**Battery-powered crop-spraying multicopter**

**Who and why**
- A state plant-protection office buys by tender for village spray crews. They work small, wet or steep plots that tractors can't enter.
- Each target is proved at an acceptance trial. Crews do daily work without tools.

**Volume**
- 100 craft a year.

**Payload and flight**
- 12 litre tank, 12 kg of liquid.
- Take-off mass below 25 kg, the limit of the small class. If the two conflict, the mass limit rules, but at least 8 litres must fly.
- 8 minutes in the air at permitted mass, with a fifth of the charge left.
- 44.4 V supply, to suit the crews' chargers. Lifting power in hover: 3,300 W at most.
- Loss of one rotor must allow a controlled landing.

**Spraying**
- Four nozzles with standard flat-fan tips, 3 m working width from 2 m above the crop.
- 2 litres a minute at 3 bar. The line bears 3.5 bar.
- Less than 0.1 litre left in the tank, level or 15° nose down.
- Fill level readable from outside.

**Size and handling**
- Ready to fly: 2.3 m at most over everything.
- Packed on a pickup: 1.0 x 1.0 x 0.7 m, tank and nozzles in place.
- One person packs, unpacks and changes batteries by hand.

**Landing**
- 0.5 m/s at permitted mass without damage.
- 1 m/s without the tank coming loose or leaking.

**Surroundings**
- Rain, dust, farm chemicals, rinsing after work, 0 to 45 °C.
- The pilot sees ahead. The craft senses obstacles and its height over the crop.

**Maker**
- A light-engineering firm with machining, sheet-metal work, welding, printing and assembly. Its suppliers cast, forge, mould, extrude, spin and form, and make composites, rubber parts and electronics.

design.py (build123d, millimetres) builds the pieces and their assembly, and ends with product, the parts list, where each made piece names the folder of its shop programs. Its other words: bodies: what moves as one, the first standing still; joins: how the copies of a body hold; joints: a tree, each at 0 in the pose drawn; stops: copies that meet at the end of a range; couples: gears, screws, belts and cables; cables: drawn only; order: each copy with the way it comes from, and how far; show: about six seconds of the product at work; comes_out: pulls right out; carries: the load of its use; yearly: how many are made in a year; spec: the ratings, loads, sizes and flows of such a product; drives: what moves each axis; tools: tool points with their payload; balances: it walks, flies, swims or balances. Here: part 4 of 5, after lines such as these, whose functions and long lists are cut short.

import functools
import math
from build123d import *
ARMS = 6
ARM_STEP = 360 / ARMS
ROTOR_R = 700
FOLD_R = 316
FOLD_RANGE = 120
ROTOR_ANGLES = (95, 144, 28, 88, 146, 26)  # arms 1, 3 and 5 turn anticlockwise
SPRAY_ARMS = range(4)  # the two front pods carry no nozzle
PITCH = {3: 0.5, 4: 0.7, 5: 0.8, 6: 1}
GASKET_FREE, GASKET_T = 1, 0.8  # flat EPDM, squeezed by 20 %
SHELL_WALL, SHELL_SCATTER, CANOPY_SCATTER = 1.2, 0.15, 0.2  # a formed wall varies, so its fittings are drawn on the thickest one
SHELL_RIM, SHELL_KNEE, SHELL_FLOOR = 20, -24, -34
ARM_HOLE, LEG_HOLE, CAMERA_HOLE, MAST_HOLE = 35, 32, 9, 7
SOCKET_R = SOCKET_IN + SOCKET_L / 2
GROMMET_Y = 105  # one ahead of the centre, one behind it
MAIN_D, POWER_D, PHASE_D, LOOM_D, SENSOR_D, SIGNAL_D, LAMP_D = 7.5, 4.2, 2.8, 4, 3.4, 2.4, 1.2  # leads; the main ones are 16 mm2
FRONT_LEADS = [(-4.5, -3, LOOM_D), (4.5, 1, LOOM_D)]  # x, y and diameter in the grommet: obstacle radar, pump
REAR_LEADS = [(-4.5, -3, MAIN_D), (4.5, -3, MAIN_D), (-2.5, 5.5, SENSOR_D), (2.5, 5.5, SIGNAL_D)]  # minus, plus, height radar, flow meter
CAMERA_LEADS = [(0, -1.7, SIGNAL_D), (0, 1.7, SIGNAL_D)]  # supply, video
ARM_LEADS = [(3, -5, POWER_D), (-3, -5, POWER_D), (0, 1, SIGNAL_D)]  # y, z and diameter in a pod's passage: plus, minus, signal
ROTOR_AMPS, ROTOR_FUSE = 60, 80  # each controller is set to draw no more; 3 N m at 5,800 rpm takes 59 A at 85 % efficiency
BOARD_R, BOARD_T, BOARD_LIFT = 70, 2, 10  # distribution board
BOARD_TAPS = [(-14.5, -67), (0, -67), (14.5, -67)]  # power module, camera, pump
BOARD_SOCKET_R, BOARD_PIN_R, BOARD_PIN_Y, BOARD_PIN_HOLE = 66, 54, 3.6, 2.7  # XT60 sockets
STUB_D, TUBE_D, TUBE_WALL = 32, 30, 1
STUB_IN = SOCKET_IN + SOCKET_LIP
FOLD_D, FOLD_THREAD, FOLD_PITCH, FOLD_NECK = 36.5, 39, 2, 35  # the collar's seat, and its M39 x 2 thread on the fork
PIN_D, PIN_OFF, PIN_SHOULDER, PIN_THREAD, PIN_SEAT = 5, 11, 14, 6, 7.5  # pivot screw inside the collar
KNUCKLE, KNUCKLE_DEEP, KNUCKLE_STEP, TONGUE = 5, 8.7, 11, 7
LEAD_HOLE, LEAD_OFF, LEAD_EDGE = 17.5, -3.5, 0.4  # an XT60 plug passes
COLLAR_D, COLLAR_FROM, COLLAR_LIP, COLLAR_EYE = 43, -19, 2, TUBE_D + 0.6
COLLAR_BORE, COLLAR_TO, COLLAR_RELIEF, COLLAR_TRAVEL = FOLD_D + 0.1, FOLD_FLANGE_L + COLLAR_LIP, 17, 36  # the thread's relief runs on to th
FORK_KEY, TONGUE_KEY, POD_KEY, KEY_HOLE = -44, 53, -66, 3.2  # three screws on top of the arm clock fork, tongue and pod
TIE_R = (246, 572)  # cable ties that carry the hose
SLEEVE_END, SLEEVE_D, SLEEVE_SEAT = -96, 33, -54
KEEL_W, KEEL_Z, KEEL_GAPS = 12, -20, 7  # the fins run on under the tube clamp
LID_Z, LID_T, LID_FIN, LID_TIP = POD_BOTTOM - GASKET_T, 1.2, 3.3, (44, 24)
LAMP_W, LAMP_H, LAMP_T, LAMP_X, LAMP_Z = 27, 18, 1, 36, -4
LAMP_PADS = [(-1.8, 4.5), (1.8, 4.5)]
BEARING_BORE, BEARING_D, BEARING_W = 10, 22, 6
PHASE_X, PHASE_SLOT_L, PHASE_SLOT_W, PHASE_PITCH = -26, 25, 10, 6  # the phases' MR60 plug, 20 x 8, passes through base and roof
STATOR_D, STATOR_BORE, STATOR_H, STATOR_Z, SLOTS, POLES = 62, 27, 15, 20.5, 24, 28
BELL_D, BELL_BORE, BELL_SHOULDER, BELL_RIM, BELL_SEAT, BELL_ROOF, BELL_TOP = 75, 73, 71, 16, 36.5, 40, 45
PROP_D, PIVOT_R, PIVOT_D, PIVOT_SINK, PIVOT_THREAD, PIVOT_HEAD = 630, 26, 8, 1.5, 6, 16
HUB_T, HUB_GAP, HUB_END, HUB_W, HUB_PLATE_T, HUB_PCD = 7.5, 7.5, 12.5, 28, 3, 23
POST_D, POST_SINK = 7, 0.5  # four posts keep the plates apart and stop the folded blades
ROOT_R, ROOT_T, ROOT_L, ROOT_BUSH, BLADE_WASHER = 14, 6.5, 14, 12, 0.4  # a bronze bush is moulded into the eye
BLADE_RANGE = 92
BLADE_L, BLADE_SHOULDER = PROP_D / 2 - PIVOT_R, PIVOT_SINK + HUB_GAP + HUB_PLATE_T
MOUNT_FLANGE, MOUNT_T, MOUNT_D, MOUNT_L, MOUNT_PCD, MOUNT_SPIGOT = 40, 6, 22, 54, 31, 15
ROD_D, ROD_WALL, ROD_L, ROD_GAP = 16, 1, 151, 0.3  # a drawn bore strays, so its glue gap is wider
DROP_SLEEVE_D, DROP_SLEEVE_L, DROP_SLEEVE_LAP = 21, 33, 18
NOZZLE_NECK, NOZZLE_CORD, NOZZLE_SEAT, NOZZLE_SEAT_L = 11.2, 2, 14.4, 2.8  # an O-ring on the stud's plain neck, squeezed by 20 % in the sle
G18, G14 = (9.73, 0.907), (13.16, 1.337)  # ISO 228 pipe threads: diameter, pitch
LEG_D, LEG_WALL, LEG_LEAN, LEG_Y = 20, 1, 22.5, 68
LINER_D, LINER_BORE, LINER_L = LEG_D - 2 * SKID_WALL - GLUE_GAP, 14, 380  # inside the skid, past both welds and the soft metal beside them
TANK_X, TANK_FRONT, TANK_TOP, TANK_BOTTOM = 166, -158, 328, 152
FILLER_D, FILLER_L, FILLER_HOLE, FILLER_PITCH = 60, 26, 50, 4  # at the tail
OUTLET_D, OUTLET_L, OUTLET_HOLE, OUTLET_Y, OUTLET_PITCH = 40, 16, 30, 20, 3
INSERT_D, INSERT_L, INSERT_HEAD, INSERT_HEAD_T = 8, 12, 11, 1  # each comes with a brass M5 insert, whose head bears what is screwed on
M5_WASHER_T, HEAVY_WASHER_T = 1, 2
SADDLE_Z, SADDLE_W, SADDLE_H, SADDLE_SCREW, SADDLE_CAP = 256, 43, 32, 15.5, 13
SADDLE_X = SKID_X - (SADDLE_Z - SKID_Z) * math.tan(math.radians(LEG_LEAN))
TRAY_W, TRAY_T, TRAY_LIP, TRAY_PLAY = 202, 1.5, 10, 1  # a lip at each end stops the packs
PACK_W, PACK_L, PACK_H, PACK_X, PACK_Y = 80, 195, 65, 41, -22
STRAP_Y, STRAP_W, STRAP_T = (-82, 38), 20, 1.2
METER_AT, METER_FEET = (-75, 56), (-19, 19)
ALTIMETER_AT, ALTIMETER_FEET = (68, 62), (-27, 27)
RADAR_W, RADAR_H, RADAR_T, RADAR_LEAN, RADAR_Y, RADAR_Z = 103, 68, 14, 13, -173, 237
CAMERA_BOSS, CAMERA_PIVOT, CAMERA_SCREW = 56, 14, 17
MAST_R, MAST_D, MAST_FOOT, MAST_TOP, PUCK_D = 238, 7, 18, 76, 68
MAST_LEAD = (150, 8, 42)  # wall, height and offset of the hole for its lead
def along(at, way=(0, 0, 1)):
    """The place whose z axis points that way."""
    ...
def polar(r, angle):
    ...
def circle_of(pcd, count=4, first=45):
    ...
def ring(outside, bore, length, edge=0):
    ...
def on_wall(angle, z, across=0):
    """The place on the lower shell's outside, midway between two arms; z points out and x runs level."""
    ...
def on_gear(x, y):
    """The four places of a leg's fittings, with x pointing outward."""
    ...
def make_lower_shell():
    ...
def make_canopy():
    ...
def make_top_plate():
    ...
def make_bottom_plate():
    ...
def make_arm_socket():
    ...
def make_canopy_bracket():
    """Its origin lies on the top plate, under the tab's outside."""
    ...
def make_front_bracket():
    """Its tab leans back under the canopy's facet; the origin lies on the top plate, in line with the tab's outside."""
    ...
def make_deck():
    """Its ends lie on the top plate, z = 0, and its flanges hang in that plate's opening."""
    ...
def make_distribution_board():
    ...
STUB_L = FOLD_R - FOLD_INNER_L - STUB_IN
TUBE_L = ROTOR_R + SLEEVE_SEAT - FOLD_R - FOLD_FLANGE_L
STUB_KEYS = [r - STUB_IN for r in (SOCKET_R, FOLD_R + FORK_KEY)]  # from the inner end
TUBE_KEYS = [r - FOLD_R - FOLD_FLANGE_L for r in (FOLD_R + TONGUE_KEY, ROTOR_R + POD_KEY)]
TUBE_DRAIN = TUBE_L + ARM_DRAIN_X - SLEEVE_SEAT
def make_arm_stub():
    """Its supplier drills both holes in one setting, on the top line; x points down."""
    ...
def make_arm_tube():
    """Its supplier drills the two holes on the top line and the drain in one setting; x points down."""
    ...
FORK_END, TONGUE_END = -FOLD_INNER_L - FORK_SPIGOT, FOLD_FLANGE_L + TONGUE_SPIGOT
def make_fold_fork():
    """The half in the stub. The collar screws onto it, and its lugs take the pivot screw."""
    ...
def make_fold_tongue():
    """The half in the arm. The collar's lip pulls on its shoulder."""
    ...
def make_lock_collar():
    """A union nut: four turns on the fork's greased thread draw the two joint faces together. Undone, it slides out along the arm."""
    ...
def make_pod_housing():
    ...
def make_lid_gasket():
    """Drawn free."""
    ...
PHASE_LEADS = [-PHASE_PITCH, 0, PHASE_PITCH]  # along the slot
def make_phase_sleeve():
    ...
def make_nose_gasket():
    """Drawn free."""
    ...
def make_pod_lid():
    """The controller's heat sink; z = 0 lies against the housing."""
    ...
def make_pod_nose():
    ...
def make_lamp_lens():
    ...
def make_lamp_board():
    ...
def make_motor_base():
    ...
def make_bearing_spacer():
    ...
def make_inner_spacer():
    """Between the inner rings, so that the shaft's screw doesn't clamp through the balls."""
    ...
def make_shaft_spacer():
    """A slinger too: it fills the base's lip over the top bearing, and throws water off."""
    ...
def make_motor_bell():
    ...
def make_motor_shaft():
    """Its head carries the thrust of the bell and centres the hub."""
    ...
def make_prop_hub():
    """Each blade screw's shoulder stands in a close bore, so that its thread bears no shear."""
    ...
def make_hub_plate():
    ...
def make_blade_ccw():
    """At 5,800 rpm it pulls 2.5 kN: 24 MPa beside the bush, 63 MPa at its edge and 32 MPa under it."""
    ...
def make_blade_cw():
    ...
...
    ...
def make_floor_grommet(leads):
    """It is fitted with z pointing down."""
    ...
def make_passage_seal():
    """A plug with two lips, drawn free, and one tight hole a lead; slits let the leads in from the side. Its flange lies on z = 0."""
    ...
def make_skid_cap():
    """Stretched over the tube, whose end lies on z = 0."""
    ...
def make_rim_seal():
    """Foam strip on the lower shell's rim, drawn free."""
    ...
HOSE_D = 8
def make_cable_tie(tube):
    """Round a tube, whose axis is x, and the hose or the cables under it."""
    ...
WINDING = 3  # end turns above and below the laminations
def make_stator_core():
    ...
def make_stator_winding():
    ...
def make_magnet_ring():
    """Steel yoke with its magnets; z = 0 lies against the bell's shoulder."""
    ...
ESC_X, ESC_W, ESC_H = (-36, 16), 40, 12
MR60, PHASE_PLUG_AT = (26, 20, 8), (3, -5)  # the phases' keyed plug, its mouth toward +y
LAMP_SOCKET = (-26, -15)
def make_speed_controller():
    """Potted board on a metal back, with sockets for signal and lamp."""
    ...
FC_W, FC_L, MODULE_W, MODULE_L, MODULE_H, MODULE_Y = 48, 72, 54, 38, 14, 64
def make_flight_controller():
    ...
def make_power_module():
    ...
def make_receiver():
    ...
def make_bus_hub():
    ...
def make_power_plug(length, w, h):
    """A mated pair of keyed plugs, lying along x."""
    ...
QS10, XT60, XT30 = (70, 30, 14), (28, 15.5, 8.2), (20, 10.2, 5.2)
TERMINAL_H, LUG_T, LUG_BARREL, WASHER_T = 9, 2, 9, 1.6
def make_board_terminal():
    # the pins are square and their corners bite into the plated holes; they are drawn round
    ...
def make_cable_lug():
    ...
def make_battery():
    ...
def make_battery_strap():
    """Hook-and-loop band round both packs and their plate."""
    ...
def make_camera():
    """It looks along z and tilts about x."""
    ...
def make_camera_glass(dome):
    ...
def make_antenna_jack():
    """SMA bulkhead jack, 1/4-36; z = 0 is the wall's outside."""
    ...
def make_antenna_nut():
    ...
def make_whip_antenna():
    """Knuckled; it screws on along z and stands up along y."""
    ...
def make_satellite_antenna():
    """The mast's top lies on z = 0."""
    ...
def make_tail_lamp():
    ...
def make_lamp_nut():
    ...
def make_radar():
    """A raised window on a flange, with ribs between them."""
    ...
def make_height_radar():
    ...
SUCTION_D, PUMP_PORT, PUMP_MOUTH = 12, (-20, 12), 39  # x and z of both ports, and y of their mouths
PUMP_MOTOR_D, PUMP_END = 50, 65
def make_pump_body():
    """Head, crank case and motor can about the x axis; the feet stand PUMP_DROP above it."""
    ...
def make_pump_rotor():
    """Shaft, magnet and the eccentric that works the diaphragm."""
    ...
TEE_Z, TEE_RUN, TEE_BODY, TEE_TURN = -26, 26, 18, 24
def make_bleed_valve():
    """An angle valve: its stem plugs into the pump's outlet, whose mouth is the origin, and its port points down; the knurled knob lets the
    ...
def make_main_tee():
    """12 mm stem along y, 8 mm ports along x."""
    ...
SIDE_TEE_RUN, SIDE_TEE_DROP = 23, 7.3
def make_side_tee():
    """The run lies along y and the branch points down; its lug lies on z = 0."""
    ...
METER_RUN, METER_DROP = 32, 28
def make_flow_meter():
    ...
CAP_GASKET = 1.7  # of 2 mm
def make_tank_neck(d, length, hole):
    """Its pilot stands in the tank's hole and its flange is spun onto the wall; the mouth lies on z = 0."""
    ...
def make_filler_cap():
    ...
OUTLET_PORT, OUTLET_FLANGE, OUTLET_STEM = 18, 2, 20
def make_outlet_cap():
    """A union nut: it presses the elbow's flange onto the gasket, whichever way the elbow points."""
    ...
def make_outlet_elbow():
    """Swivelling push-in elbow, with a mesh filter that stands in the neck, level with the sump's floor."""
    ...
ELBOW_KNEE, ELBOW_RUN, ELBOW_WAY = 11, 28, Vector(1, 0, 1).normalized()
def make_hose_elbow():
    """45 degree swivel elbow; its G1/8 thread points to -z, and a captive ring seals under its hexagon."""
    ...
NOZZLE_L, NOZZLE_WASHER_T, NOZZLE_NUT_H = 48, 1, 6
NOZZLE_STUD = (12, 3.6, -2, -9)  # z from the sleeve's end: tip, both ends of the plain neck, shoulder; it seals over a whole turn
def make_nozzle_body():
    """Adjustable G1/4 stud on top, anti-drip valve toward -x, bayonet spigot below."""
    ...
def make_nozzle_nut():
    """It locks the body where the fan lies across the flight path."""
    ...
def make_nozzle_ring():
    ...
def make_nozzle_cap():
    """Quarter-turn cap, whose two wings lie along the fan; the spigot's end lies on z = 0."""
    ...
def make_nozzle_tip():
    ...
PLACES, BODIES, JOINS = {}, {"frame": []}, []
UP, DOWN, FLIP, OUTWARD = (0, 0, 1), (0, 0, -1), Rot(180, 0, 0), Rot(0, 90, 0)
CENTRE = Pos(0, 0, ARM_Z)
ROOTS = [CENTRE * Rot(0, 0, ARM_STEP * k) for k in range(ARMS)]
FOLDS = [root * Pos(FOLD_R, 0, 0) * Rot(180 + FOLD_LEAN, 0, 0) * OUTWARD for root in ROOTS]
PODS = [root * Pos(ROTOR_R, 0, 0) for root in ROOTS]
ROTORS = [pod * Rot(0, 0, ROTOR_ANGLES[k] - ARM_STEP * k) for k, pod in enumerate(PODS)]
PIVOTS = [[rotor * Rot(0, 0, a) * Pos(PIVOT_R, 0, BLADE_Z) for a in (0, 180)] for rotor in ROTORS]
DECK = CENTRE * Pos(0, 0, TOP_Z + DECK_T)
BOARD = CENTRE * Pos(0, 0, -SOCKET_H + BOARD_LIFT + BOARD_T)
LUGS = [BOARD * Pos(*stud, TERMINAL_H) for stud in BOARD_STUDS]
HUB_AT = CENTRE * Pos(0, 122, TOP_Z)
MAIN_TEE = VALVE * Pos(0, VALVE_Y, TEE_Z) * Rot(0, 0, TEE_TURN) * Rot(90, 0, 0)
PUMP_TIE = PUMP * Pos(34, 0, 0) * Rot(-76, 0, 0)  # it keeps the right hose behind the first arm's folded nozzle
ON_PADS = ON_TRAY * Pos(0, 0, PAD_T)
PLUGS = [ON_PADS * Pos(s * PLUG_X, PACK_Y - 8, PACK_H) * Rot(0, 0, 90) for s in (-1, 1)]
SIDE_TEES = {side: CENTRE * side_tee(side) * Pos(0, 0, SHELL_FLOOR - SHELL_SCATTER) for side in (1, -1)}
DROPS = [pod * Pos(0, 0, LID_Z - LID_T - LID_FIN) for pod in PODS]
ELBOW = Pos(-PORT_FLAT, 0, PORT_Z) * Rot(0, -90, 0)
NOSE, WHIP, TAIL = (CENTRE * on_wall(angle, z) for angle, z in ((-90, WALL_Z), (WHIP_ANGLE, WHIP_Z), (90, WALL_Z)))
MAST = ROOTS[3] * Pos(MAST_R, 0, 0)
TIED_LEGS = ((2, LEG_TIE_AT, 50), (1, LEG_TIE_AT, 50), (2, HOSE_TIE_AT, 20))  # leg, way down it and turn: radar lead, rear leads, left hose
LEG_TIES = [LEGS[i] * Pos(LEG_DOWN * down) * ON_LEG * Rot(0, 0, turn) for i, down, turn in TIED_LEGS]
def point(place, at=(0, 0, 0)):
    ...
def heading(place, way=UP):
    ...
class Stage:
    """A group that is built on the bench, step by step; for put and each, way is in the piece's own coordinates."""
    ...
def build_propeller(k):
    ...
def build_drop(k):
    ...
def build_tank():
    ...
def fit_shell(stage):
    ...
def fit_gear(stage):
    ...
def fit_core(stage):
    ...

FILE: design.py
def fit_payload(stage):
    saddles = [Pos(0, 0, SADDLE_Z) * leg for leg in on_gear(SADDLE_X, LEG_Y)]
    for saddle in saddles:
        stage.put("Tank saddle", saddle, (-1, 0, 0))
    stage.take(build_tank(), (0, -1, 0), 420)
    for saddle in saddles:
        stage.put("Saddle cap", saddle, (1, 0, 0))
        for piece, x in (("Washer M5", SADDLE_CAP), ("Cap screw M5x50", SADDLE_CAP + M5_WASHER_T)):
            stage.each(piece, saddle, [(x, y, 0) for y in (-SADDLE_SCREW, SADDLE_SCREW)], OUTWARD, travel=55)
    packs = [stage.lift_in("Battery", ON_PADS * Pos(s * PACK_X, PACK_Y, 0), [[0, 0, TRAY_LIP], [0, -260, 0]]) for s in (-1, 1)]
    for y in STRAP_Y:
        stage.tie("Battery strap", ON_PADS * Pos(0, y, 0), around=packs)
    for plug, pack in zip(PLUGS, packs):
        stage.put("Battery plug", plug, travel=25, join=(pack, "glue"))
    for k in SPRAY_ARMS:
        arm = f"arm {k + 1}"
        drop, foot = build_drop(k)
        stage.take(drop, DOWN, 30)
        stage.each("Cap screw M3x10", DROPS[k] * Pos(0, 0, -MOUNT_T), circle_of(MOUNT_PCD), FLIP, travel=250, body=arm)
        # The stud is screwed home and turned back until the cap's wings lie across the flight path, valve inboard; then its nut is locked.
        aimed = foot * Rot(0, 0, 180 * (foot.position.X < 0) - ARM_STEP * k)
        parts = (("Nozzle body", 0), ("Nozzle ring", NOZZLE_SEAT_L / 2), ("Nozzle washer", -NOZZLE_WASHER_T), ("Nozzle nut", -NOZZLE_WASHER_T - NOZZLE_NUT_H),
                 ("Nozzle cap", -NOZZLE_L), ("Nozzle tip", -NOZZLE_L))
        stage.unit([(piece, aimed * Pos(0, 0, z), arm) for piece, z in parts], DOWN)
        stage.put("Hose elbow", DROPS[k] * ELBOW, travel=12, body=arm)
        stage.tie("Stub tie", ROOTS[k] * Pos(tie_at(k), 0, 0), around=[f"Arm stub-{k + 1}"])
        stage.tie("Arm tie", ROOTS[k] * Pos(TIE_R[1], 0, 0), arm, [f"Arm tube-{k + 1}"])
    for tie, (i, _, _) in zip(LEG_TIES, TIED_LEGS):
        stage.tie("Leg tie", tie * Rot(0, -90, 0), around=[f"Leg-{i + 1}"])
    stage.tie("Pump tie", PUMP_TIE, around=["Pump body-1"])
    mast = stage.put("Mast", MAST * Pos(0, 0, MAST_FOOT), join=("Mast clamp-1", "glue"))
    stage.put("Satellite antenna", MAST * Pos(0, 0, MAST_TOP), join=(mast, "glue"))
    for k, rotor in enumerate(ROTORS):
        stage.take(build_propeller(k), UP, 30)
        stage.each("Button screw M3x25", rotor * Pos(0, 0, BELL_TOP + HUB_T + HUB_GAP + HUB_PLATE_T), circle_of(HUB_PCD), body=f"rotor {k + 1}")


def tie_at(k):
    return TIE_R[0] + 18 * (k == 3)  # beside the mast's clamp


# Every machine screw that has no locknut is set with medium threadlocker.
CRAFT = Stage("craft")
for fit in (fit_shell, fit_gear, fit_core, fit_payload):
    fit(CRAFT)


# ---------------------------------------------------------------- cables and hoses

RED, DARK, WHITE, HOSE = "#a3222a rubber", "black rubber", "white rubber", "#c4b868 plastic"


def via(place, *points, body="frame"):
    return [(body, (place * Pos(*p)).position) for p in points]


def lay(d, finish, *runs, reach=80):
    """A cable along a line of corners; each is rounded as widely as its neighbours, and reach, allow."""
    bodies, at = zip(*(corner for run in runs for corner in run))
    legs = [b - a for a, b in zip(at, at[1:])]
    ways = [leg.normalized() for leg in legs]
    turns = [0, *(math.tan(math.radians(a.get_angle(b)) / 2) for a, b in zip(ways, ways[1:])), 0]
    stations = [(bodies[0], at[0], ways[0])]
    for i in range(1, len(legs)):
        room = min(reach, *(legs[j].length * turns[i] / (turns[j] + turns[j + 1] + 1e-9) for j in (i - 1, i)))
        before, after = ways[i - 1:i + 1]
        middle = [(bodies[i], at[i] + (after - before).normalized() * room * math.tan(math.atan(turns[i]) / 2), (before + after).normalized())] if turns[i] > 0.35 else []
        stations += [(bodies[i], at[i] - before * room, before), *middle, (bodies[i], at[i] + after * room, after)]
    stations.append((bodies[-1], at[-1], ways[-1]))
    apart = [a for a, b in zip(stations, stations[1:]) if (a[1] - b[1]).length > 2] + stations[-1:]
    return {"d": d, "finish": finish, "through": [[body, [round(v, 2) for v in p], [round(v, 4) for v in way]] for body, p, way in apart]}


PORT_H = 6  # the modules' sockets, over the deck
PLUG_Z = XT60[2] / 2
SLACK_FROM, SLACK_STEP, SLACK_STEPS, SLACK_R = 396, 17.5, 11, 10.5  # a loose coil in each arm gives the length that folding draws out

def arm_wiring(k):
    """Power and signal through the fold to the controller; from it the phases and the lamp's leads."""
    arm, root, pod = f"arm {k + 1}", ROOTS[k], PODS[k]
    eye = (root.inverse() * FOLDS[k] * Pos(0, LEAD_OFF, 0)).position
    coil = [(SLACK_FROM + SLACK_STEP * i, *polar(SLACK_R * (1 if 0 < i < SLACK_STEPS else 0.5), 90 * i + 90)) for i in range(SLACK_STEPS + 1)]
    fold = lambda y, z: (via(root, (FOLD_R - 75, eye.Y + y, eye.Z + z))
                         + via(root * Pos(0, y, z), (FOLD_R + TONGUE_END + 1, eye.Y, eye.Z), *coil, body=arm))
    sealed = lambda n: via(pod * Pos(0, *ARM_LEADS[n][:2]), (SLEEVE_END, 0, 0), (ESC_X[0], 0, 0), body=arm)
    socket = BOARD * Rot(0, 0, ARM_STEP * k) * Pos(BOARD_SOCKET_R + XT60[0] / 2, 0, PLUG_Z)
    cables = [lay(POWER_D, colour, via(socket, (0, s * BOARD_PIN_Y, 0), (20, s * BOARD_PIN_Y, 0)), via(root, (STUB_IN + 10, s * BOARD_PIN_Y, -8), (SOCKET_R + 35, s * BOARD_PIN_Y, -8)), fold(s * 2.6, -1.4),
                  sealed(n), reach=12) for n, (s, colour) in enumerate(((1, RED), (-1, DARK)))]
    side, end = (1 if k in (0, 1, 5) else -1), (0, 1, 1, 0, -1, -1)[k]
    port = via(DECK, (side * (FC_W / 2 + 3), 15 * end, PORT_H), (side * 64, 15 * end, PORT_H), (side * 68, 28 * end, -16))
    cables.append(lay(SIGNAL_D, WHITE, port, via(root, (98, 0, 6), (STUB_IN + 10, 0, 4)), fold(0, 2.9), sealed(2), reach=12))
    # phases and lamp leads lie in loops, long enough to open the lid by 40
    level, (plug_x, plug_y) = LID_Z + ESC_H + MR60[2] / 2, PHASE_PLUG_AT
    for y, lane in zip(PHASE_LEADS, (1, 0, -1)):
        out, pin, z = 27 + 3 * lane, plug_x + PHASE_PITCH * lane, level + 0.5 - 2.9 * lane
        cables.append(lay(PHASE_D, DARK, via(pod, (PHASE_X, y, STATOR_Z - WINDING), (PHASE_X, y, z), (PHASE_X, out, z), (pin, out, level), (pin, plug_y + MR60[0] / 2, level), body=arm), reach=9))
    x, y = LAMP_SOCKET
    for (pad, z), colour in zip(LAMP_PADS, (RED, DARK)):
        cables.append(lay(LAMP_D, colour, via(pod * Pos(0, pad, LAMP_Z + z), (LAMP_X + GASKET_T, 0, 0), (22, 0, 0), (20, -14, pad / 2), (6, -27, pad / 2), (x + pad / 2, -26, pad / 2), (x + pad / 2, y - 3 - pad, 0), body=arm)))
    return cables


def through_grommet(end, hole, above=-8, below=24):
    """Downward, through a hole of the front (-1) or the rear (1) grommet."""
    x, y, _ = (REAR_LEADS if end > 0 else FRONT_LEADS)[hole]
    return via(CENTRE * Pos(x, end * GROMMET_Y + y, 0), (0, 0, above), (0, 0, SHELL_FLOOR + 4), (0, 0, SHELL_FLOOR - 3), (0, 0, SHELL_FLOOR - below))


def main_wiring():
    """Two packs in series: their own leads to the plugs, the link between the plugs, and the leads to the board."""
    plug = [place * Pos(0, 0, QS10[2] / 2) for place in PLUGS]
    front, half, pin = ON_PADS * Pos(0, PACK_Y - PACK_L / 2, 0), QS10[0] / 2, 6.5
    into = lambda n, y: via(plug[n], (-half - 85, y, 0), (-half, y, 0))
    cables = [lay(MAIN_D, colour, via(front, (x, 0, z), (x, -28, z), (x + 47, -28, z + 2)), into(0, y)) for colour, y, x, z in ((RED, -pin, -68, 12), (DARK, pin, -77, 21))]
    cables += [lay(MAIN_D, colour, via(front, (x, 0, 20), (x, -28, 20)), into(1, y)) for colour, y, x in ((RED, -pin, 17), (DARK, pin, 7))]
    cables.append(lay(MAIN_D, DARK, via(plug[0], (half, -pin, 0), (half + 32, -pin, 0)), via(plug[1], (half + 32, pin, 0), (half, pin, 0))))
    for n, (s, colour) in enumerate(((-1, DARK), (1, RED))):
        lug = LUGS[n] * Pos(0, 0, LUG_BARREL / 2)
        cables.append(lay(MAIN_D, colour, via(lug, (0, 22, 0), (0, 40, 0)), through_grommet(1, n, 7.5, 42), via(plug[n], (half + 55, -s * pin, 8), (half + 22, -s * pin, 0), (half, -s * pin, 0))))
    return cables


def body_wiring():
    taps = [BOARD * Pos(x, y - XT30[0] / 2, XT30[2] / 2) for x, y in BOARD_TAPS]
    fc, module, hub = FC_W / 2 + 3, MODULE_W / 2 + 3, 31
    deck = lambda *points: via(DECK * Pos(0, 0, PORT_H), *points)
    at_hub = lambda s, y, out: via(HUB_AT * Pos(0, y, PORT_H), (s * (hub + out), 0, 0), (s * hub, 0, 0))
    tied = lambda n, y=0: via(LEG_TIES[n] * Pos((LEG_D + HOSE_D) / 2, y, 0), (5, 0, 24), (0, 0, -4), (2, 0, -32))
    camera = lambda n: via(NOSE * Pos(*CAMERA_LEADS[n][:2]), (0, 0, CAMERA_PIVOT - 6), (0, 0, -22))
    round_tail = lambda out: via(Location(), (TANK_X + out - 8, 138 + out, 290), (TANK_X + out - 10, 144 + out, 196))
    world = lambda *points: via(Location(), *points)
    return [
        lay(SIGNAL_D + 0.6, RED, via(taps[0], (0, 0, 0), (0, -22, 0)), via(CENTRE, (-34, -92, 11), (-46, -50, 13), (-46, 20, 9), (-66, 40, 8)), deck((-62, MODULE_Y - 2, 2), (-module, MODULE_Y, 0))),
        lay(SIGNAL_D, DARK, camera(0), via(taps[1], (0, -44, 0), (0, 0, 0))),
        lay(SIGNAL_D, WHITE, camera(1), via(CENTRE, (-12, -124, 4), (-56, -94, 11)), deck((-58, -88, 6), (-52, -76, 2), (-48, -MODULE_Y, 0), (-module, -MODULE_Y, 0))),
        lay(2, DARK, via(WHIP, (0, 0, -SHELL_WALL - 8), (0, 0, -52)), deck((94, -58, 4), (60, -MODULE_Y - 5, 0), (module, -MODULE_Y - 5, 0))),
        lay(SIGNAL_D, WHITE, deck((module, 6 - MODULE_Y, 0), (44, 6 - MODULE_Y, 0), (44, -26, 0), (fc, -26, 0))),
        lay(SIGNAL_D, RED, deck((module, MODULE_Y - 4, 0), (44, MODULE_Y - 4, 0), (44, 26, 0), (fc, 26, 0))),
        lay(SIGNAL_D, RED, deck((module, MODULE_Y, 0), (51, MODULE_Y, 0), (51, 36, 5), (51, -36, 5), (51, -MODULE_Y, 0), (module, -MODULE_Y, 0))),  # 12 V to the receiver
        lay(SIGNAL_D, RED, deck((module, MODULE_Y + 4, 0), (46, MODULE_Y + 4, 0)), at_hub(1, -7, 15)),
        lay(SIGNAL_D, WHITE, deck((-fc, 27, 0), (-42, 27, 0), (-42, MODULE_Y, 8)), at_hub(-1, -7, 14)),
        lay(SIGNAL_D, WHITE, via(TAIL, (0, 0, SHELL_SCATTER - 12), (0, 0, -24)), via(CENTRE, (26, 152, 2), (38, 162, 25), (60, 140, 27)), deck((78, 100, 0), (78, 7, 0), (64, 7, 0), (fc, 7, 0))),
        lay(SENSOR_D, DARK, via(MAST, (2, -10, MAST_TOP - 2.5), (2, -10, MAST_FOOT + 8), (-20, -24, 13)), via(CENTRE * on_wall(*MAST_LEAD), (0, 0, 26), (0, 0, 4), (0, 0, -4), (0, 0, -26)), via(CENTRE, (-104, 58, 8)), deck((-96, 48, 10), (-76, 7, 6), (-52, 7, 0), (-fc, 7, 0))),
        # obstacle radar
        lay(LOOM_D, DARK, at_hub(1, 0, 28)[::-1], deck((60, 40, 10), (64, -72, 10)), via(CENTRE, (56, -98, 11), (-4.5, -GROMMET_Y - 3, 8)), through_grommet(-1, 0), world((-116, -104, 418)), tied(0),
            world((-158, -128, 296), (-120, -166, 262)), via(RADAR, (-RADAR_W / 2 - 22, -2, 6), (-RADAR_W / 2, -6, 6))),
        # pump: inside the body its three-core cable splits into two cores to the plug and one to the flight controller
        lay(LOOM_D, DARK, via(taps[2], (0, 0, 0), (0, -14, 0)), through_grommet(-1, 1, -3.5), world((110, -30, 404), (178, -16, 320), (198, -24, 216), (156, -86, 106), (116, -96, 50), (66, -96, 48)),
            via(PUMP, (44, 0, -36), (44, 0, -PUMP_MOTOR_D / 2))),
        lay(LAMP_D, WHITE, deck((fc, -6, 0), (60, -6, 0)), via(CENTRE, (60, -16, 8), (38, -44, 5), (26, -58, 5)), via(taps[2], (2, -6, 8), (0, -12, 0))),
        # height radar and flow meter
        lay(SENSOR_D, DARK, at_hub(-1, 6, 20)[::-1], via(CENTRE, (-48, 152, 28), (-30, 163, 22), (-16, 146, -4)), through_grommet(1, 2), world((140, 121, 410)), tied(1, 1.3), round_tail(2),
            via(UNDER_PADS * Pos(*ALTIMETER_AT), (18, 60, -9), (18, 22, -9))),
        lay(SIGNAL_D, DARK, deck((-fc, 21, 0), (-58, 21, 0)), via(CENTRE, (-62, 34, 12), (-40, 70, 12), (-22, 92, 11)), through_grommet(1, 3), world((136, 106, 418)), tied(1, -1.8), round_tail(6), world((70, 150, 146)),
            via(UNDER_PADS * Pos(*METER_AT), (6, 66, -11), (6, 18, -11))),
    ]


def hoses():
    """Outlet, flow meter and pump in 12 mm; from the main tee up both sides, and along four arms, in 8 mm."""
    meter, inlet, seat = UNDER_PADS * Pos(*METER_AT, -METER_DROP), PUMP * Pos(PUMP_PORT[0], PUMP_MOUTH, PUMP_PORT[1]), 11
    # the loop lets the outlet's elbow and filter be drawn out of the sump, and each hose bends enough to leave its collets
    lines = [lay(SUCTION_D, HOSE, via(OUTLET * Pos(0, 0, OUTLET_PORT), (0, METER_RUN - seat, 0), (0, 110, 0)), via(meter, (0, 74, 0), (0, METER_RUN - seat, 0))),
             lay(SUCTION_D, HOSE, via(meter, (0, seat - METER_RUN, 0), (0, -METER_RUN, 0), (0, -METER_RUN - 22, 0)), via(inlet, (0, 22, 0), (0, 0, 0), (0, -14, 0)))]
    on_pump, on_leg = PUMP_TIE * Pos(0, 0, -(PUMP_MOTOR_D + HOSE_D) / 2 - 0.2), LEG_TIES[2] * Pos((LEG_D + HOSE_D) / 2 + 0.2, 0, 0)
    sweeps = {1: via(on_pump, (-8, 2, 0), (0, 0, 0), (16, -4, 0)) + via(Location(), (124, -134, 146), (184, -112, 200), (182, -22, 232), (182, 16, 330)),  # under the front saddle, and up between the legs
              -1: via(Location(), (-120, -168, 152), (-196, -124, 206), (-206, -102, 266)) + via(on_leg, (0, 5, -24), (0, 0, 0), (0, -5, 24))}  # over it, and up the front leg
    for s, tee in SIDE_TEES.items():
        k, hub = (0 if s > 0 else 3), tee * Pos(0, 0, -SIDE_TEE_DROP)
        port = lambda y, z, out: via(hub, *((0, y * r, z * r) for r in (SIDE_TEE_RUN - seat, SIDE_TEE_RUN, SIDE_TEE_RUN + out)))
        start = via(MAIN_TEE, (s * (TEE_RUN - seat), 0, 0), (s * TEE_RUN, 0, 0), (s * (TEE_RUN + 12), 0, 0))
        lines.append(lay(HOSE_D, HOSE, start, sweeps[s], port(0, -1, 26)[::-1]))
        lines.append(arm_hose(k, port(-s, 0, 16)))
        lines.append(arm_hose(k + s, port(s, 0, 20) + via(ROOTS[k + s], (184, -s * 6, -40))))
    return lines


def arm_hose(k, lead_in):
    """Close under stub, collar and tube, through both ties, and down into the elbow. It crosses the fold's axis, so folding draws none of it out."""
    arm, root, tie = f"arm {k + 1}", ROOTS[k], tie_at(k)
    stub, clamp, collar, tube = (-(d + HOSE_D) / 2 - 0.2 for d in (STUB_D, STUB_D + 5, COLLAR_D, TUBE_D))
    mouth = DROPS[k] * ELBOW * along((0, 0, ELBOW_KNEE), ELBOW_WAY)
    rise = [(MAST_R - 22, 0, clamp), (MAST_R + 12, 0, clamp), (tie - 3, 0, stub)] if k == 3 else [(tie - 26, 0, stub)]  # the left one passes under the mast's clamp
    inner = lay(HOSE_D, HOSE, lead_in, via(root, *rise, (tie + 4, 0, stub), (tie + 10, 0, stub - (1.6 if k == 3 else 1.1))))
    outer = lay(HOSE_D, HOSE, via(root, (FOLD_R + COLLAR_TO + COLLAR_TRAVEL, 0, collar), (FOLD_R + 80, 0, tube), (TIE_R[1] + 12, 0, tube), (ROTOR_R + SLEEVE_END, 0, KEEL_Z - 5.5), body=arm),
                via(mouth, (0, 0, ELBOW_RUN + 26), (0, 0, ELBOW_RUN), (0, 0, ELBOW_RUN - 11), body=arm))
    return {**inner, "through": inner["through"] + outer["through"]}


def wiring():
    return [*main_wiring(), *(cable for k in range(ARMS) for cable in arm_wiring(k)), *body_wiring(), *hoses()]


def copies(name, piece):
    return [place * piece for place in PLACES[name]]


if __name__ == "__main__":
    assembly = Compound(children=[
        *copies("Lower shell", make_lower_shell()),  # Lower shell
        *copies("Canopy", make_canopy()),  # Canopy
        *copies("Top plate", make_top_plate()),  # Top plate
        *copies("Bottom plate", make_bottom_plate()),  # Bottom plate
        *copies("Arm socket", make_arm_socket()),  # Arm socket
        *copies("Canopy bracket", make_canopy_bracket()),  # Canopy bracket
        *copies("Front bracket", make_front_bracket()),  # Front bracket
        *copies("Deck", make_deck()),  # Deck
        *copies("Distribution board", make_distribution_board()),  # Distribution board
        *copies("Arm stub", make_arm_stub()),  # Arm stub
        *copies("Arm tube", make_arm_tube()),  # Arm tube
        *copies("Fold fork", make_fold_fork()),  # Fold fork
        *copies("Fold tongue", make_fold_tongue()),  # Fold tongue
        *copies("Lock collar", make_lock_collar()),  # Lock collar
        *copies("Pod housing", make_pod_housing()),  # Pod housing
        *copies("Pod lid", make_pod_lid()),  # Pod lid
        *copies("Lid gasket", make_lid_gasket()),  # Lid gasket
        *copies("Nose gasket", make_nose_gasket()),  # Nose gasket
        *copies("Phase sleeve", make_phase_sleeve()),  # Phase sleeve
        *copies("Pod nose", make_pod_nose()),  # Pod nose
        *copies("Lamp lens", make_lamp_lens()),  # Lamp lens
        *copies("Lamp board", make_lamp_board()),  # Lamp board
        *copies("Motor base", make_motor_base()),  # Motor base
        *copies("Bearing spacer", make_bearing_spacer()),  # Bearing spacer
        *copies("Inner spacer", make_inner_spacer()),  # Inner spacer
        *copies("Shaft spacer", make_shaft_spacer()),  # Shaft spacer
        *copies("Motor bell", make_motor_bell()),  # Motor bell
        *copies("Motor shaft", make_motor_shaft()),  # Motor shaft
        *copies("Prop hub", make_prop_hub()),  # Prop hub
        *copies("Hub plate", make_hub_plate()),  # Hub plate
        *copies("Blade CCW", make_blade_ccw()),  # Blade CCW
        *copies("Blade CW", make_blade_cw()),  # Blade CW
        *copies("Nozzle mount", make_nozzle_mount()),  # Nozzle mount
        *copies("Drop rod", make_drop_rod()),  # Drop rod
        *copies("Nozzle sleeve", make_nozzle_sleeve()),  # Nozzle sleeve
        *copies("Leg", make_leg()),  # Leg
        *copies("Skid", make_skid()),  # Skid
        *copies("Leg mount", make_leg_mount()),  # Leg mount
        *copies("Tank saddle", make_tank_saddle()),  # Tank saddle
        *copies("Saddle cap", make_saddle_cap()),  # Saddle cap
        *copies("Tank", make_tank()),  # Tank
        *copies("Battery plate", make_battery_plate()),  # Battery plate
        *copies("Pump plate", make_pump_plate()),  # Pump plate
        *copies("Radar bracket", make_radar_bracket()),  # Radar bracket
        *copies("Camera bracket", make_camera_bracket()),  # Camera bracket
        *copies("Mast clamp", make_mast_clamp()),  # Mast clamp
        *copies("Mast", make_mast()),  # Mast
        *copies("Stator core", make_stator_core()),  # Stator core
        *copies("Stator winding", make_stator_winding()),  # Stator winding
        *copies("Magnet ring", make_magnet_ring()),  # Magnet ring
        *copies("Bearing outer ring", ring(BEARING_D, 14.2, BEARING_W, 0.3)),  # Bearing outer ring
        *copies("Bearing inner ring", ring(13.8, BEARING_BORE, BEARING_W)),  # Bearing inner ring
        *copies("Speed controller", make_speed_controller()),  # Speed controller
        *copies("Phase plug", make_power_plug(*MR60)),  # Phase plug
        *copies("Blade screw", make_blade_screw()),  # Blade screw
        *copies("Blade bush", make_blade_bush()),  # Blade bush
        *copies("Hub post", ring(POST_D, 3.2, HUB_GAP + POST_SINK)),  # Hub post
        *copies("Blade washer", ring(14, PIVOT_D + 0.2, BLADE_WASHER)),  # Blade washer
        *copies("Drag ring", make_drag_ring()),  # Drag ring
        *copies("Flight controller", make_flight_controller()),  # Flight controller
        *copies("Power module", make_power_module()),  # Power module
        *copies("Receiver", make_receiver()),  # Receiver
        *copies("Bus hub", make_bus_hub()),  # Bus hub
        *copies("Motor plug", make_power_plug(*XT60)),  # Motor plug
        *copies("Auxiliary plug", make_power_plug(*XT30)),  # Auxiliary plug
        *copies("Battery plug", make_power_plug(*QS10)),  # Battery plug
        *copies("Board terminal", make_board_terminal()),  # Board terminal
        *copies("Cable lug", make_cable_lug()),  # Cable lug
        *copies("Battery", make_battery()),  # Battery
        *copies("Battery pad", make_battery_pad()),  # Battery pad
        *copies("Battery strap", make_battery_strap()),  # Battery strap
        *copies("Camera", make_camera()),  # Camera
        *copies("Camera lamp", make_camera_glass(1.5)),  # Camera lamp
        *copies("Camera lens", make_camera_glass(3)),  # Camera lens
        *copies("Antenna jack", make_antenna_jack()),  # Antenna jack
        *copies("Antenna nut", make_antenna_nut()),  # Antenna nut
        *copies("Whip antenna", make_whip_antenna()),  # Whip antenna
        *copies("Satellite antenna", make_satellite_antenna()),  # Satellite antenna
        *copies("Tail lamp", make_tail_lamp()),  # Tail lamp
        *copies("Lamp nut", make_lamp_nut()),  # Lamp nut
        *copies("Obstacle radar", make_radar()),  # Obstacle radar
        *copies("Height radar", make_height_radar()),  # Height radar
        *copies("Pump body", make_pump_body()),  # Pump body
        *copies("Pump rotor", make_pump_rotor()),  # Pump rotor
        *copies("Bleed valve", make_bleed_valve()),  # Bleed valve
        *copies("Main tee", make_main_tee()),  # Main tee
        *copies("Side tee", make_side_tee()),  # Side tee
        *copies("Flow meter", make_flow_meter()),  # Flow meter
        *copies("Filler neck", make_tank_neck(FILLER_D, FILLER_L, FILLER_HOLE)),  # Filler neck
        *copies("Outlet neck", make_tank_neck(OUTLET_D, OUTLET_L, OUTLET_HOLE)),  # Outlet neck
        *copies("Filler cap", make_filler_cap()),  # Filler cap
        *copies("Filler gasket", ring(FILLER_D, FILLER_HOLE, CAP_GASKET)),  # Filler gasket
        *copies("Outlet cap", make_outlet_cap()),  # Outlet cap
        *copies("Outlet elbow", make_outlet_elbow()),  # Outlet elbow
        *copies("Outlet gasket", ring(OUTLET_D, OUTLET_HOLE, CAP_GASKET)),  # Outlet gasket
        *copies("Tank boss", make_tank_boss()),  # Tank boss
        *copies("Tank insert", make_tank_insert()),  # Tank insert
        *copies("Hose elbow", make_hose_elbow()),  # Hose elbow
        *copies("Nozzle body", make_nozzle_body()),  # Nozzle body
        *copies("Nozzle ring", make_nozzle_ring()),  # Nozzle ring
        *copies("Nozzle washer", ring(DROP_SLEEVE_D, NOZZLE_NECK + 0.1, NOZZLE_WASHER_T)),  # Nozzle washer
        *copies("Nozzle nut", make_nozzle_nut()),  # Nozzle nut
        *copies("Nozzle cap", make_nozzle_cap()),  # Nozzle cap
        *copies("Nozzle tip", make_nozzle_tip()),  # Nozzle tip
        *copies("Rim seal", make_rim_seal()),  # Rim seal
        *copies("Root seal", make_grommet(ARM_HOLE, STUB_D - 1, SHELL_WALL, 1.5, 1.2)),  # Root seal
        *copies("Mast grommet", make_grommet(MAST_HOLE, SENSOR_D, SHELL_WALL, 1.2, 1.5)),  # Mast grommet
        *copies("Passage seal", make_passage_seal()),  # Passage seal
        *copies("Camera grommet", make_lead_seal(CAMERA_HOLE, SHELL_WALL, 1.2, 2, CAMERA_LEADS)),  # Camera grommet
        *copies("Front grommet", make_floor_grommet(FRONT_LEADS)),  # Front grommet
        *copies("Rear grommet", make_floor_grommet(REAR_LEADS)),  # Rear grommet
        *copies("Skid liner", make_skid_liner()),  # Skid liner
        *copies("Skid cap", make_skid_cap()),  # Skid cap
        *copies("Stub tie", make_cable_tie(STUB_D)),  # Stub tie
        *copies("Leg tie", make_cable_tie(LEG_D)),  # Leg tie
        *copies("Arm tie", make_cable_tie(TUBE_D)),  # Arm tie
        *copies("Pump tie", make_cable_tie(PUMP_MOTOR_D)),  # Pump tie
        *copies("Board spacer", ring(6, 3, BOARD_LIFT)),  # Board spacer
        *copies("Hinge pin", make_hinge_pin()),  # Hinge pin
        *copies("Hinge bush", make_hinge_bush()),  # Hinge bush
        *copies("Locking pellet", make_locking_pellet()),  # Locking pellet
        *copies("Clinch nut", make_clinch_nut()),  # Clinch nut
        *copies("Heat insert", make_heat_insert()),  # Heat insert
        *copies("Washer M5", ring(10, 5.3, M5_WASHER_T)),  # Washer M5
        *copies("Heavy washer M5", ring(15, 5.3, HEAVY_WASHER_T)),  # Heavy washer M5
        *copies("Washer M6", ring(12, 6.4, WASHER_T)),  # Washer M6
        *copies("Locknut M3", make_locknut(3)),  # Locknut M3
        *copies("Locknut M4", make_locknut(4)),  # Locknut M4
        *copies("Shell screw", make_tapping_screw(9.5)),  # Shell screw
        *copies("Radar screw", make_tapping_screw(13)),  # Radar screw
        *copies("Cap screw M3x8", make_cap_screw(3, 8)),  # Cap screw M3x8
        *copies("Cap screw M3x10", make_cap_screw(3, 10)),  # Cap screw M3x10
        *copies("Cap screw M3x12", make_cap_screw(3, 12)),  # Cap screw M3x12
        *copies("Cap screw M3x16", make_cap_screw(3, 16)),  # Cap screw M3x16
        *copies("Cap screw M3x45", make_cap_screw(3, 45)),  # Cap screw M3x45
        *copies("Cap screw M4x8", make_cap_screw(4, 8)),  # Cap screw M4x8
        *copies("Cap screw M4x10", make_cap_screw(4, 10)),  # Cap screw M4x10
        *copies("Cap screw M4x35", make_cap_screw(4, 35)),  # Cap screw M4x35
        *copies("Cap screw M5x50", make_cap_screw(5, 50)),  # Cap screw M5x50
        *copies("Button screw M3x4", make_button_screw(3, 4)),  # Button screw M3x4
        *copies("Button screw M3x6", make_button_screw(3, 6)),  # Button screw M3x6
        *copies("Black screw M3x6", make_button_screw(3, 6)),  # Black screw M3x6
        *copies("Button screw M3x8", make_button_screw(3, 8)),  # Button screw M3x8
        *copies("Button screw M3x25", make_button_screw(3, 25)),  # Button screw M3x25
        *copies("Button screw M5x12", make_button_screw(5, 12)),  # Button screw M5x12
        *copies("Button screw M6x10", make_button_screw(6, 10)),  # Button screw M6x10
    ])


def made(folder, material, finish, **more):
    return {"folder": folder, "material": material, "finish": finish, **more}


def bought(name, material, finish, grams, **more):
    return {"bought": name, "material": material, "finish": finish, "grams": grams, **more}


def thread(male, d, pitch, z0, z1, place=Location()):
    return {"male": male, "d": d, "pitch": pitch, "from": point(place, (0, 0, z0)), "to": point(place, (0, 0, z1))}

ALLOY, STRONG, SHEET, NYLON = "aluminium 6061-T6", "aluminium 7075-T6", "aluminium 5052-H32", "PA6-GF30"
ANODISED, BLACK = "#202123 anodised aluminium", "#222325 plastic"
MOTOR = "frameless brushless outrunner motor 6215, 180 KV, 50 V, 1.3 N m rated, 3 N m peak"
PUMP_UNIT = "brushless motor 50 V 60 W with controller and diaphragm pump head, 5 L/min, 3.5 bar, IP67"
CAMERA_UNIT = "pilot's camera with two LED lamps, 50 V 8 W"
OUTLET_UNIT = "tank outlet 40 x 3: union nut, swivelling 12 mm push-in elbow and mesh filter"
BOSS_UNIT = "blind spin-weld tank boss with brass insert M5, for a 12 mm hole"
NOZZLE_UNIT = "spray nozzle with adjustable G1/4 stud (lock nut, washer and FKM O-ring), anti-drip valve, bayonet cap and 110-015 flat fan tip"
BEARING = "ball bearing 6900-2RS, 10 x 22 x 6, greased, with a contact seal on each side"
SMA = (6.35, 0.706)
CAMERA_THREADS = [thread(False, 3, PITCH[3], CAMERA_BOSS / 2, CAMERA_BOSS / 2 - 8, Rot(0, a, 0)) for a in (-90, 90)]
COLLAR_OPEN = 360 * COLLAR_TRAVEL / FOLD_PITCH
BLADE_STOWED = 85
NOZZLE_DROP = MOUNT_L + ROD_L - DROP_SLEEVE_LAP + DROP_SLEEVE_L + NOZZLE_L + 13  # to the orifice


def carbon_tube(d, length, keys, more=""):
    return (f"roll-wrapped carbon fibre tube {d} x {d - 2 * TUBE_WALL}, cut to {length} and drilled to drawing: "
            f"two key holes of {KEY_HOLE} through one wall, on one line, {keys[0]:g} and {keys[1]:g} from the inner end{more}")


def sense(k):
    return -1 if k % 2 else 1


def stowed(k, turns=0):
    """Ready to fold: the hub about across the arm, both blades laid along it, the collar run out."""
    across = (ARM_STEP * k + 85 - ROTOR_ANGLES[k]) * sense(k) % 360
    return {f"rotor {k + 1}": across + 360 * turns, f"blade {k + 1}a": BLADE_STOWED, f"blade {k + 1}b": -BLADE_STOWED, f"collar {k + 1}.turn": COLLAR_OPEN}


def arm_joints(k):
    n, fold = k + 1, FOLDS[k]
    blade = "Blade CW" if k % 2 else "Blade CCW"
    return [
        {"name": f"fold {n}", "type": "hinge", "on": "frame", "moves": f"arm {n}", "at": point(fold, (0, PIN_OFF, 0)), "axis": heading(fold, (-1, 0, 0)),
         "range": [0, FOLD_RANGE], "after": stowed(k), "holds_by": [f"Fold fork-{n}", f"Hinge bush-{2 * n}"]},
        {"name": f"collar {n}", "type": "turn-slide", "on": f"arm {n}", "moves": f"collar {n}", "at": point(fold), "axis": heading(fold),
         "range": {"slide": [0, COLLAR_TRAVEL], "turn": [0, COLLAR_OPEN]}},
        {"name": f"rotor {n}", "type": "hinge", "on": f"arm {n}", "moves": f"rotor {n}", "at": point(PODS[k], (0, 0, STATOR_Z)), "axis": [0, 0, sense(k)]},
        *({"name": f"blade {n}{side}", "type": "hinge", "on": f"rotor {n}", "moves": f"blade {n}{side}", "at": point(pivot), "axis": [0, 0, 1],
           "range": [-BLADE_RANGE, BLADE_RANGE], "holds_by": [f"Drag ring-{2 * k + i + 1}", f"{blade}-{k // 2 * 2 + i + 1}"]} for i, (side, pivot) in enumerate(zip("ab", PIVOTS[k]))),
    ]


product = {
    "name": "Crop-spraying hexacopter",
    "yearly": 100,
    "pieces": {
        "Lower shell": made("lower_shell", "ABS", "#2b2c2e plastic"),
        "Canopy": made("canopy", "ABS", "#484b4d plastic"),
        "Top plate": made("top_plate", STRONG, ANODISED),
        "Bottom plate": made("bottom_plate", STRONG, ANODISED),
        "Arm socket": made("arm_socket", "PA6-GF30", BLACK),
        "Canopy bracket": made("canopy_bracket", SHEET, ANODISED),
        "Front bracket": made("front_bracket", SHEET, ANODISED),
        "Deck": made("deck", SHEET, ANODISED),
        "Distribution board": made("distribution_board", "FR4", "green plastic"),
        "Arm stub": bought(carbon_tube(STUB_D, STUB_L, STUB_KEYS), "carbon fibre", "#1c1d1f plastic", 23),
        "Arm tube": bought(carbon_tube(TUBE_D, TUBE_L, TUBE_KEYS, f", and opposite them a like drain hole at {TUBE_DRAIN:g}"), "carbon fibre", "#1c1d1f plastic", 45),
        "Fold fork": made("fold_fork", STRONG, ANODISED, threads=[thread(True, FOLD_THREAD, FOLD_PITCH, -KNUCKLE_STEP, COLLAR_FROM)]),
        "Fold tongue": made("fold_tongue", STRONG, ANODISED),
        "Lock collar": made("lock_collar", ALLOY, ANODISED, threads=[thread(False, FOLD_THREAD, FOLD_PITCH, COLLAR_FROM, -KNUCKLE_STEP)]),
        "Pod housing": made("pod_housing", ALLOY, ANODISED),
        "Pod lid": made("pod_lid", ALLOY, ANODISED),
        "Lid gasket": made("lid_gasket", "rubber EPDM", "black rubber"),
        "Nose gasket": made("nose_gasket", "rubber EPDM", "black rubber"),
        "Phase sleeve": made("phase_sleeve", "silicone", "black rubber"),
        "Pod nose": made("pod_nose", "PC-ABS", BLACK),
        "Lamp lens": made("lamp_lens", "acrylic", "clear"),
        "Lamp board": made("lamp_board", "FR4", "white plastic"),
        "Motor base": made("motor_base", ALLOY, ANODISED),
        "Bearing spacer": made("bearing_spacer", ALLOY, "plain aluminium"),
        "Inner spacer": made("inner_spacer", ALLOY, "plain aluminium"),
        "Shaft spacer": made("shaft_spacer", ALLOY, "plain aluminium"),
        "Motor bell": made("motor_bell", ALLOY, ANODISED),
        "Motor shaft": made("motor_shaft", "stainless steel 303", "stainless steel"),
        "Prop hub": made("prop_hub", ALLOY, ANODISED),
        "Hub plate": made("hub_plate", ALLOY, ANODISED),
        "Blade CCW": made("blade_ccw", "PA6-GF30", "#4a4c4e plastic"),
        "Blade CW": made("blade_cw", "PA6-GF30", "#4a4c4e plastic"),
        "Nozzle mount": made("nozzle_mount", NYLON, BLACK),
        "Drop rod": made("drop_rod", ALLOY, ANODISED),
        "Nozzle sleeve": made("nozzle_sleeve", NYLON, BLACK),
        "Leg": made("leg", ALLOY, "black paint"),
        "Skid": made("skid", ALLOY, "black paint"),
        "Leg mount": made("leg_mount", "PA12", BLACK),
        "Tank saddle": made("tank_saddle", "PA6-GF30", BLACK),
        "Saddle cap": made("saddle_cap", "PA12", BLACK),
        "Tank": made("tank", "HDPE", "#f4f2e6 plastic"),
        "Battery plate": made("battery_plate", SHEET, ANODISED),
        "Pump plate": made("pump_plate", "PA12", BLACK),
        "Radar bracket": made("radar_bracket", "PA12", BLACK),
        "Camera bracket": made("camera_bracket", SHEET, ANODISED),
        "Mast clamp": made("mast_clamp", "PA12", BLACK),
        "Mast": made("mast", ALLOY, ANODISED),
        "Stator core": bought(MOTOR, "electrical steel", "dark grey paint", 135),
        "Stator winding": bought(MOTOR, "copper", "copper", 65),
        "Magnet ring": bought(MOTOR, "steel", "nickel", 120),
        "Bearing outer ring": bought(BEARING, "bearing steel 100Cr6", "steel", 7),
        "Bearing inner ring": bought(BEARING, "bearing steel 100Cr6", "steel", 3),
        "Speed controller": bought(f"potted sensorless FOC speed controller 50 V 80 A, its supply current limited to {ROTOR_AMPS} A, with 12 V lamp output", "epoxy", "black plastic", 60),
        "Phase plug": bought("MR60 three-pole socket with plug, 60 A", "PA66", "yellow plastic", 7),
        "Blade screw": bought("low-head shoulder screw 8 x 12, M6 x 6, stainless", "stainless steel", "blackened steel", 9.4,
                              threads=[thread(True, 6, PITCH[6], -BLADE_SHOULDER, -BLADE_SHOULDER - PIVOT_THREAD)]),
        "Blade bush": bought("knurled bronze bush 8 x 12 x 6.5, for moulding in", "phosphor bronze", "bronze", 3.6),
        "Hub post": bought("aluminium round spacer M3 x 8, plain, outside 7", "aluminium", "plain aluminium", 0.7),
        "Blade washer": bought("PTFE washer 8.2 x 14 x 0.4", "PTFE", "white plastic", 0.09),
        "Drag ring": {"bought": "ORING 16x2"},
        "Flight controller": bought("flight controller for spraying, programmed to give up yaw when a rotor is lost, with gyros, accelerometers and barometer, 5 V 5 W", "aluminium", "dark grey paint", 87),
        "Power module": bought("power module, 50 V in, 5 V 3 A and 12 V 3 A out, with voltage sensing", "aluminium", "black paint", 41),
        "Receiver": bought("control, telemetry and video receiver 2.4 GHz, 12 V 3 W", "aluminium", "black paint", 45),
        "Bus hub": bought("CAN bus hub 12 V", "ABS", "black plastic", 25),
        "Motor plug": bought("XT60 board socket with plug, 60 A", "PA66", "yellow plastic", 8),
        "Auxiliary plug": bought("XT30 board socket with plug, 15 A", "PA66", "yellow plastic", 2.5),
        "Battery plug": bought("QS10-S anti-spark plug pair, 180 A, 400 A for a burst", "PA66", "#8a7a3e plastic", 62),
        "Board terminal": bought("press-fit terminal block M6, 23 x 23, 81 pins, 400 A", "brass", "tin", 42, threads=[thread(False, 6, PITCH[6], TERMINAL_H, 1)]),
        "Cable lug": bought("crimp cable lug 16 mm2, M6", "copper", "tin", 7),
        "Battery": bought("lithium polymer battery pack 6S 22.2 V 16 Ah 25C, with protection and thermistor", "lithium polymer", "#23272c plastic", 1950),
        "Battery pad": bought("self-adhesive anti-slip rubber mat 162 x 212 x 1", "rubber EPDM", "black rubber", 39),
        "Battery strap": bought("hook-and-loop battery strap 20 x 600", "webbing", "black fabric", 14, flexible=True),
        "Camera": bought(CAMERA_UNIT, "ABS", "black plastic", 90, threads=CAMERA_THREADS),
        "Camera lamp": bought(CAMERA_UNIT, "PC", "#fff6dc plastic", 1),
        "Camera lens": bought(CAMERA_UNIT, "glass", "#3c4248 plastic", 2),
        "Antenna jack": bought("SMA bulkhead jack with pigtail", "brass", "gold", 3, threads=[thread(True, *SMA, 0, 10)]),
        "Antenna nut": bought("SMA panel nut 1/4-36", "brass", "gold", 0.4, threads=[thread(False, *SMA, 0, 2)]),
        "Whip antenna": bought("whip antenna 2.4 GHz with knuckle, SMA", "ABS", "black plastic", 16, threads=[thread(False, *SMA, 3, 10.5)]),
        "Satellite antenna": bought("satellite receiver and compass puck, CAN, 5 V", "ASA", "dark grey plastic", 45),
        "Tail lamp": bought("panel status lamp M12, LED 5 V", "PC", "clear", 6, threads=[thread(True, 12, 0.75, 0, -12)]),
        "Lamp nut": bought("panel nut M12 x 0.75", "PA66", "black plastic", 0.4, threads=[thread(False, 12, 0.75, 0, 3)]),
        "Obstacle radar": bought("obstacle radar 24 GHz, CAN, 12 V 2 W, IP67", "PC", "#303234 plastic", 110),
        "Height radar": bought("height radar 24 GHz, CAN, 12 V 1.5 W, IP67", "PC", "black plastic", 60),
        "Pump body": bought(PUMP_UNIT, "PA6-GF30", "black plastic", 300),
        "Pump rotor": bought(PUMP_UNIT, "steel", "steel", 90),
        "Bleed valve": bought("push-in air bleed valve 12 mm, angled", "acetal", "black plastic", 22),
        "Main tee": bought("push-in stem tee 8-12-8", "acetal", "dark grey plastic", 12),
        "Side tee": bought("push-in tee 8 mm with fixing lug", "acetal", "black plastic", 10),
        "Flow meter": bought("turbine flow meter 0.3 to 6 L/min, 12 mm push-in, 5 V", "acetal", "black plastic", 40),
        "Filler neck": bought("spin-weld tank neck 60 x 4", "HDPE", "#f4f2e6 plastic", 28, threads=[thread(True, FILLER_D, FILLER_PITCH, 0, -16)]),
        "Outlet neck": bought("spin-weld tank neck 40 x 3", "HDPE", "#f4f2e6 plastic", 14, threads=[thread(True, OUTLET_D, OUTLET_PITCH, 0, -12)]),
        "Filler cap": bought("vented tank cap 60 x 4", "PP", "black plastic", 22, threads=[thread(False, FILLER_D, FILLER_PITCH, -14, 0)]),
        "Filler gasket": bought("flat gasket 60 x 50 x 2", "rubber EPDM", "black rubber", 2),
        "Outlet cap": bought(OUTLET_UNIT, "PP", "white plastic", 10, threads=[thread(False, OUTLET_D, OUTLET_PITCH, -11, 0)]),
        "Outlet elbow": bought(OUTLET_UNIT, "PP", "white plastic", 14),
        "Outlet gasket": bought("flat gasket 40 x 30 x 2", "rubber EPDM", "black rubber", 1.2),
        "Tank boss": bought(BOSS_UNIT, "HDPE", "#f4f2e6 plastic", 1.2),
        "Tank insert": bought(BOSS_UNIT, "brass", "brass", 3.5, threads=[thread(False, 5, PITCH[5], 0, -INSERT_L)]),
        "Hose elbow": bought("push-in elbow 45 degrees, G1/8 with FKM sealing ring, 8 mm tube, swivelling", "PBT", "dark grey plastic", 10, threads=[thread(True, *G18, 0, -5)]),
        "Nozzle body": bought(NOZZLE_UNIT, "PA66", "black plastic", 22, threads=[thread(True, *G14, *NOZZLE_STUD[1::-1]), thread(True, *G14, *NOZZLE_STUD[2:])]),
        "Nozzle ring": bought(NOZZLE_UNIT, "rubber FKM", "black rubber", 0.2),
        "Nozzle washer": bought(NOZZLE_UNIT, "stainless steel 316", "blackened steel", 1.9),
        "Nozzle nut": bought(NOZZLE_UNIT, "PA66", "black plastic", 2, threads=[thread(False, *G14, 0, NOZZLE_NUT_H)]),
        "Nozzle cap": bought(NOZZLE_UNIT, "PA66", "#6f9a3e plastic", 6),
        "Nozzle tip": bought(NOZZLE_UNIT, "acetal", "#6f9a3e plastic", 1),
        "Rim seal": bought("self-adhesive closed-cell EPDM foam strip 3 x 2.8", "foam", "dark grey foam", 2),
        "Root seal": bought("rubber grommet for a 35 mm hole, 35 x 31, 1.2 mm panel", "rubber EPDM", "black rubber", 1.6),
        "Mast grommet": bought("rubber grommet for a 7 mm hole, 7 x 3.4, 1.2 mm panel", "rubber EPDM", "black rubber", 0.2),
        "Passage seal": bought("split sealing plug for a 19 mm hole and three leads", "rubber EPDM", "black rubber", 2.6),
        "Camera grommet": bought("split sealing grommet for a 9 mm hole and two leads, 1.2 mm panel", "rubber EPDM", "black rubber", 0.5),
        "Front grommet": bought("split sealing grommet for a 25 mm hole and two leads, 1.2 mm panel", "rubber EPDM", "black rubber", 4),
        "Rear grommet": bought("split sealing grommet for a 25 mm hole and four leads, 1.2 mm panel", "rubber EPDM", "black rubber", 3.4),
        "Skid liner": bought(f"pultruded carbon fibre tube 18 x {LINER_BORE}, 120 GPa, ground to {LINER_D:g}, cut to {LINER_L} and chamfered", "carbon fibre", "#1c1d1f plastic", 56),
        "Skid cap": bought("rubber foot cap over tube dia. 20", "rubber EPDM", "black rubber", 4.5),
        "Stub tie": bought("cable tie 3.6 x 200, nylon, 180 N", "pa66", "black plastic", 1, flexible=True),
        "Leg tie": bought("cable tie 3.6 x 200, nylon, 180 N", "pa66", "black plastic", 1, flexible=True),
        "Arm tie": bought("cable tie 3.6 x 200, nylon, 180 N", "pa66", "black plastic", 1, flexible=True),
        "Pump tie": bought("cable tie 3.6 x 250, nylon, 180 N", "pa66", "black plastic", 1.2, flexible=True),
        "Board spacer": bought("aluminium round spacer M3 x 10, threaded, outside 6", "aluminium", "plain aluminium", 0.6, threads=[thread(False, 3, PITCH[3], 0, BOARD_LIFT)]),
        "Hinge pin": bought("low-head shoulder screw 5 x 14, M4 x 6, stainless", "stainless steel", "stainless steel", 3.5,
                            threads=[thread(True, 4, PITCH[4], -PIN_SHOULDER, -PIN_SHOULDER - PIN_THREAD)]),
        "Hinge bush": bought("flanged bronze bush 5 x 6 x 3.5, flange 10 x 0.5", "phosphor bronze", "bronze", 0.5),
        "Locking pellet": bought("nylon thread-locking pellet 3 x 4", "PA66", "black plastic", 0.03),
        "Clinch nut": {"bought": "CLINCH M3", "finish": "stainless steel"},  # the hardened kind, for sheet up to 90 HRB
        "Heat insert": {"bought": "INSERT M4x8"},
        "Washer M5": {"bought": "ISO7089 M5", "finish": "stainless steel"},
        "Heavy washer M5": bought("heavy washer DIN 7349 M5, 15 x 2, stainless steel", "stainless steel", "stainless steel", 2.4),
        "Washer M6": {"bought": "ISO7089 M6", "finish": "stainless steel"},
        "Locknut M3": {"bought": "ISO10511 M3", "finish": "stainless steel"},
        "Locknut M4": {"bought": "ISO10511 M4", "finish": "stainless steel"},
        "Shell screw": {"bought": "TAPPING 2.9x9.5", "finish": "stainless steel"},
        "Radar screw": {"bought": "TAPPING 2.9x13", "finish": "stainless steel"},
        "Cap screw M3x8": {"bought": "ISO4762 M3x8", "finish": "stainless steel"},
        "Cap screw M3x10": {"bought": "ISO4762 M3x10", "finish": "stainless steel"},
        "Cap screw M3x12": {"bought": "ISO4762 M3x12", "finish": "stainless steel"},
        "Cap screw M3x16": {"bought": "ISO4762 M3x16", "finish": "stainless steel"},
        "Cap screw M3x45": {"bought": "ISO4762 M3x45", "finish": "stainless steel"},
        "Cap screw M4x8": {"bought": "ISO4762 M4x8", "finish": "stainless steel"},
        "Cap screw M4x10": {"bought": "ISO4762 M4x10", "finish": "stainless steel"},
        "Cap screw M4x35": {"bought": "ISO4762 M4x35", "finish": "stainless steel"},
        "Cap screw M5x50": {"bought": "ISO4762 M5x50", "finish": "stainless steel"},
        "Button screw M3x4": {"bought": "ISO7380 M3x4", "finish": "stainless steel"},
        "Button screw M3x6": {"bought": "ISO7380 M3x6", "finish": "stainless steel"},
        "Black screw M3x6": {"bought": "ISO7380 M3x6", "material": "stainless steel", "finish": "blackened steel"},
        "Button screw M3x8": {"bought": "ISO7380 M3x8", "finish": "stainless steel"},
        "Button screw M3x25": {"bought": "ISO7380 M3x25", "finish": "stainless steel"},
        "Button screw M5x12": {"bought": "ISO7380 M5x12", "finish": "stainless steel"},
        "Button screw M6x10": {"bought": "ISO7380 M6x10", "finish": "stainless steel"},
    },
    "bodies": BODIES,
    "joins": JOINS,
    "joints": [
        *(joint for k in range(ARMS) for joint in arm_joints(k)),
        {"name": "pump", "type": "hinge", "on": "frame", "moves": "pump shaft", "at": point(PUMP), "axis": heading(PUMP, (1, 0, 0))},
        {"name": "filler", "type": "screw", "on": "frame", "moves": "filler cap", "at": point(FILLER), "axis": heading(FILLER), "pitch": FILLER_PITCH, "range": [0, 1440], "comes_out": True},
    ],
    # Each collar rides on its arm and screws onto the fork. Four turns free it; its free slide beyond them is counted in turns too
    "couples": [{"follows": f"collar {n}.slide", "drive": f"collar {n}.turn", "ratio": FOLD_PITCH / 360, "between": [f"Lock collar-{n}", f"Fold fork-{n}"]} for n in range(1, ARMS + 1)],
    "stops": [{"joint": f"fold {n}", "at": at, "between": [f"Fold tongue-{n}", f"Fold fork-{n}"]} for n in range(1, ARMS + 1) for at in (0, FOLD_RANGE)],
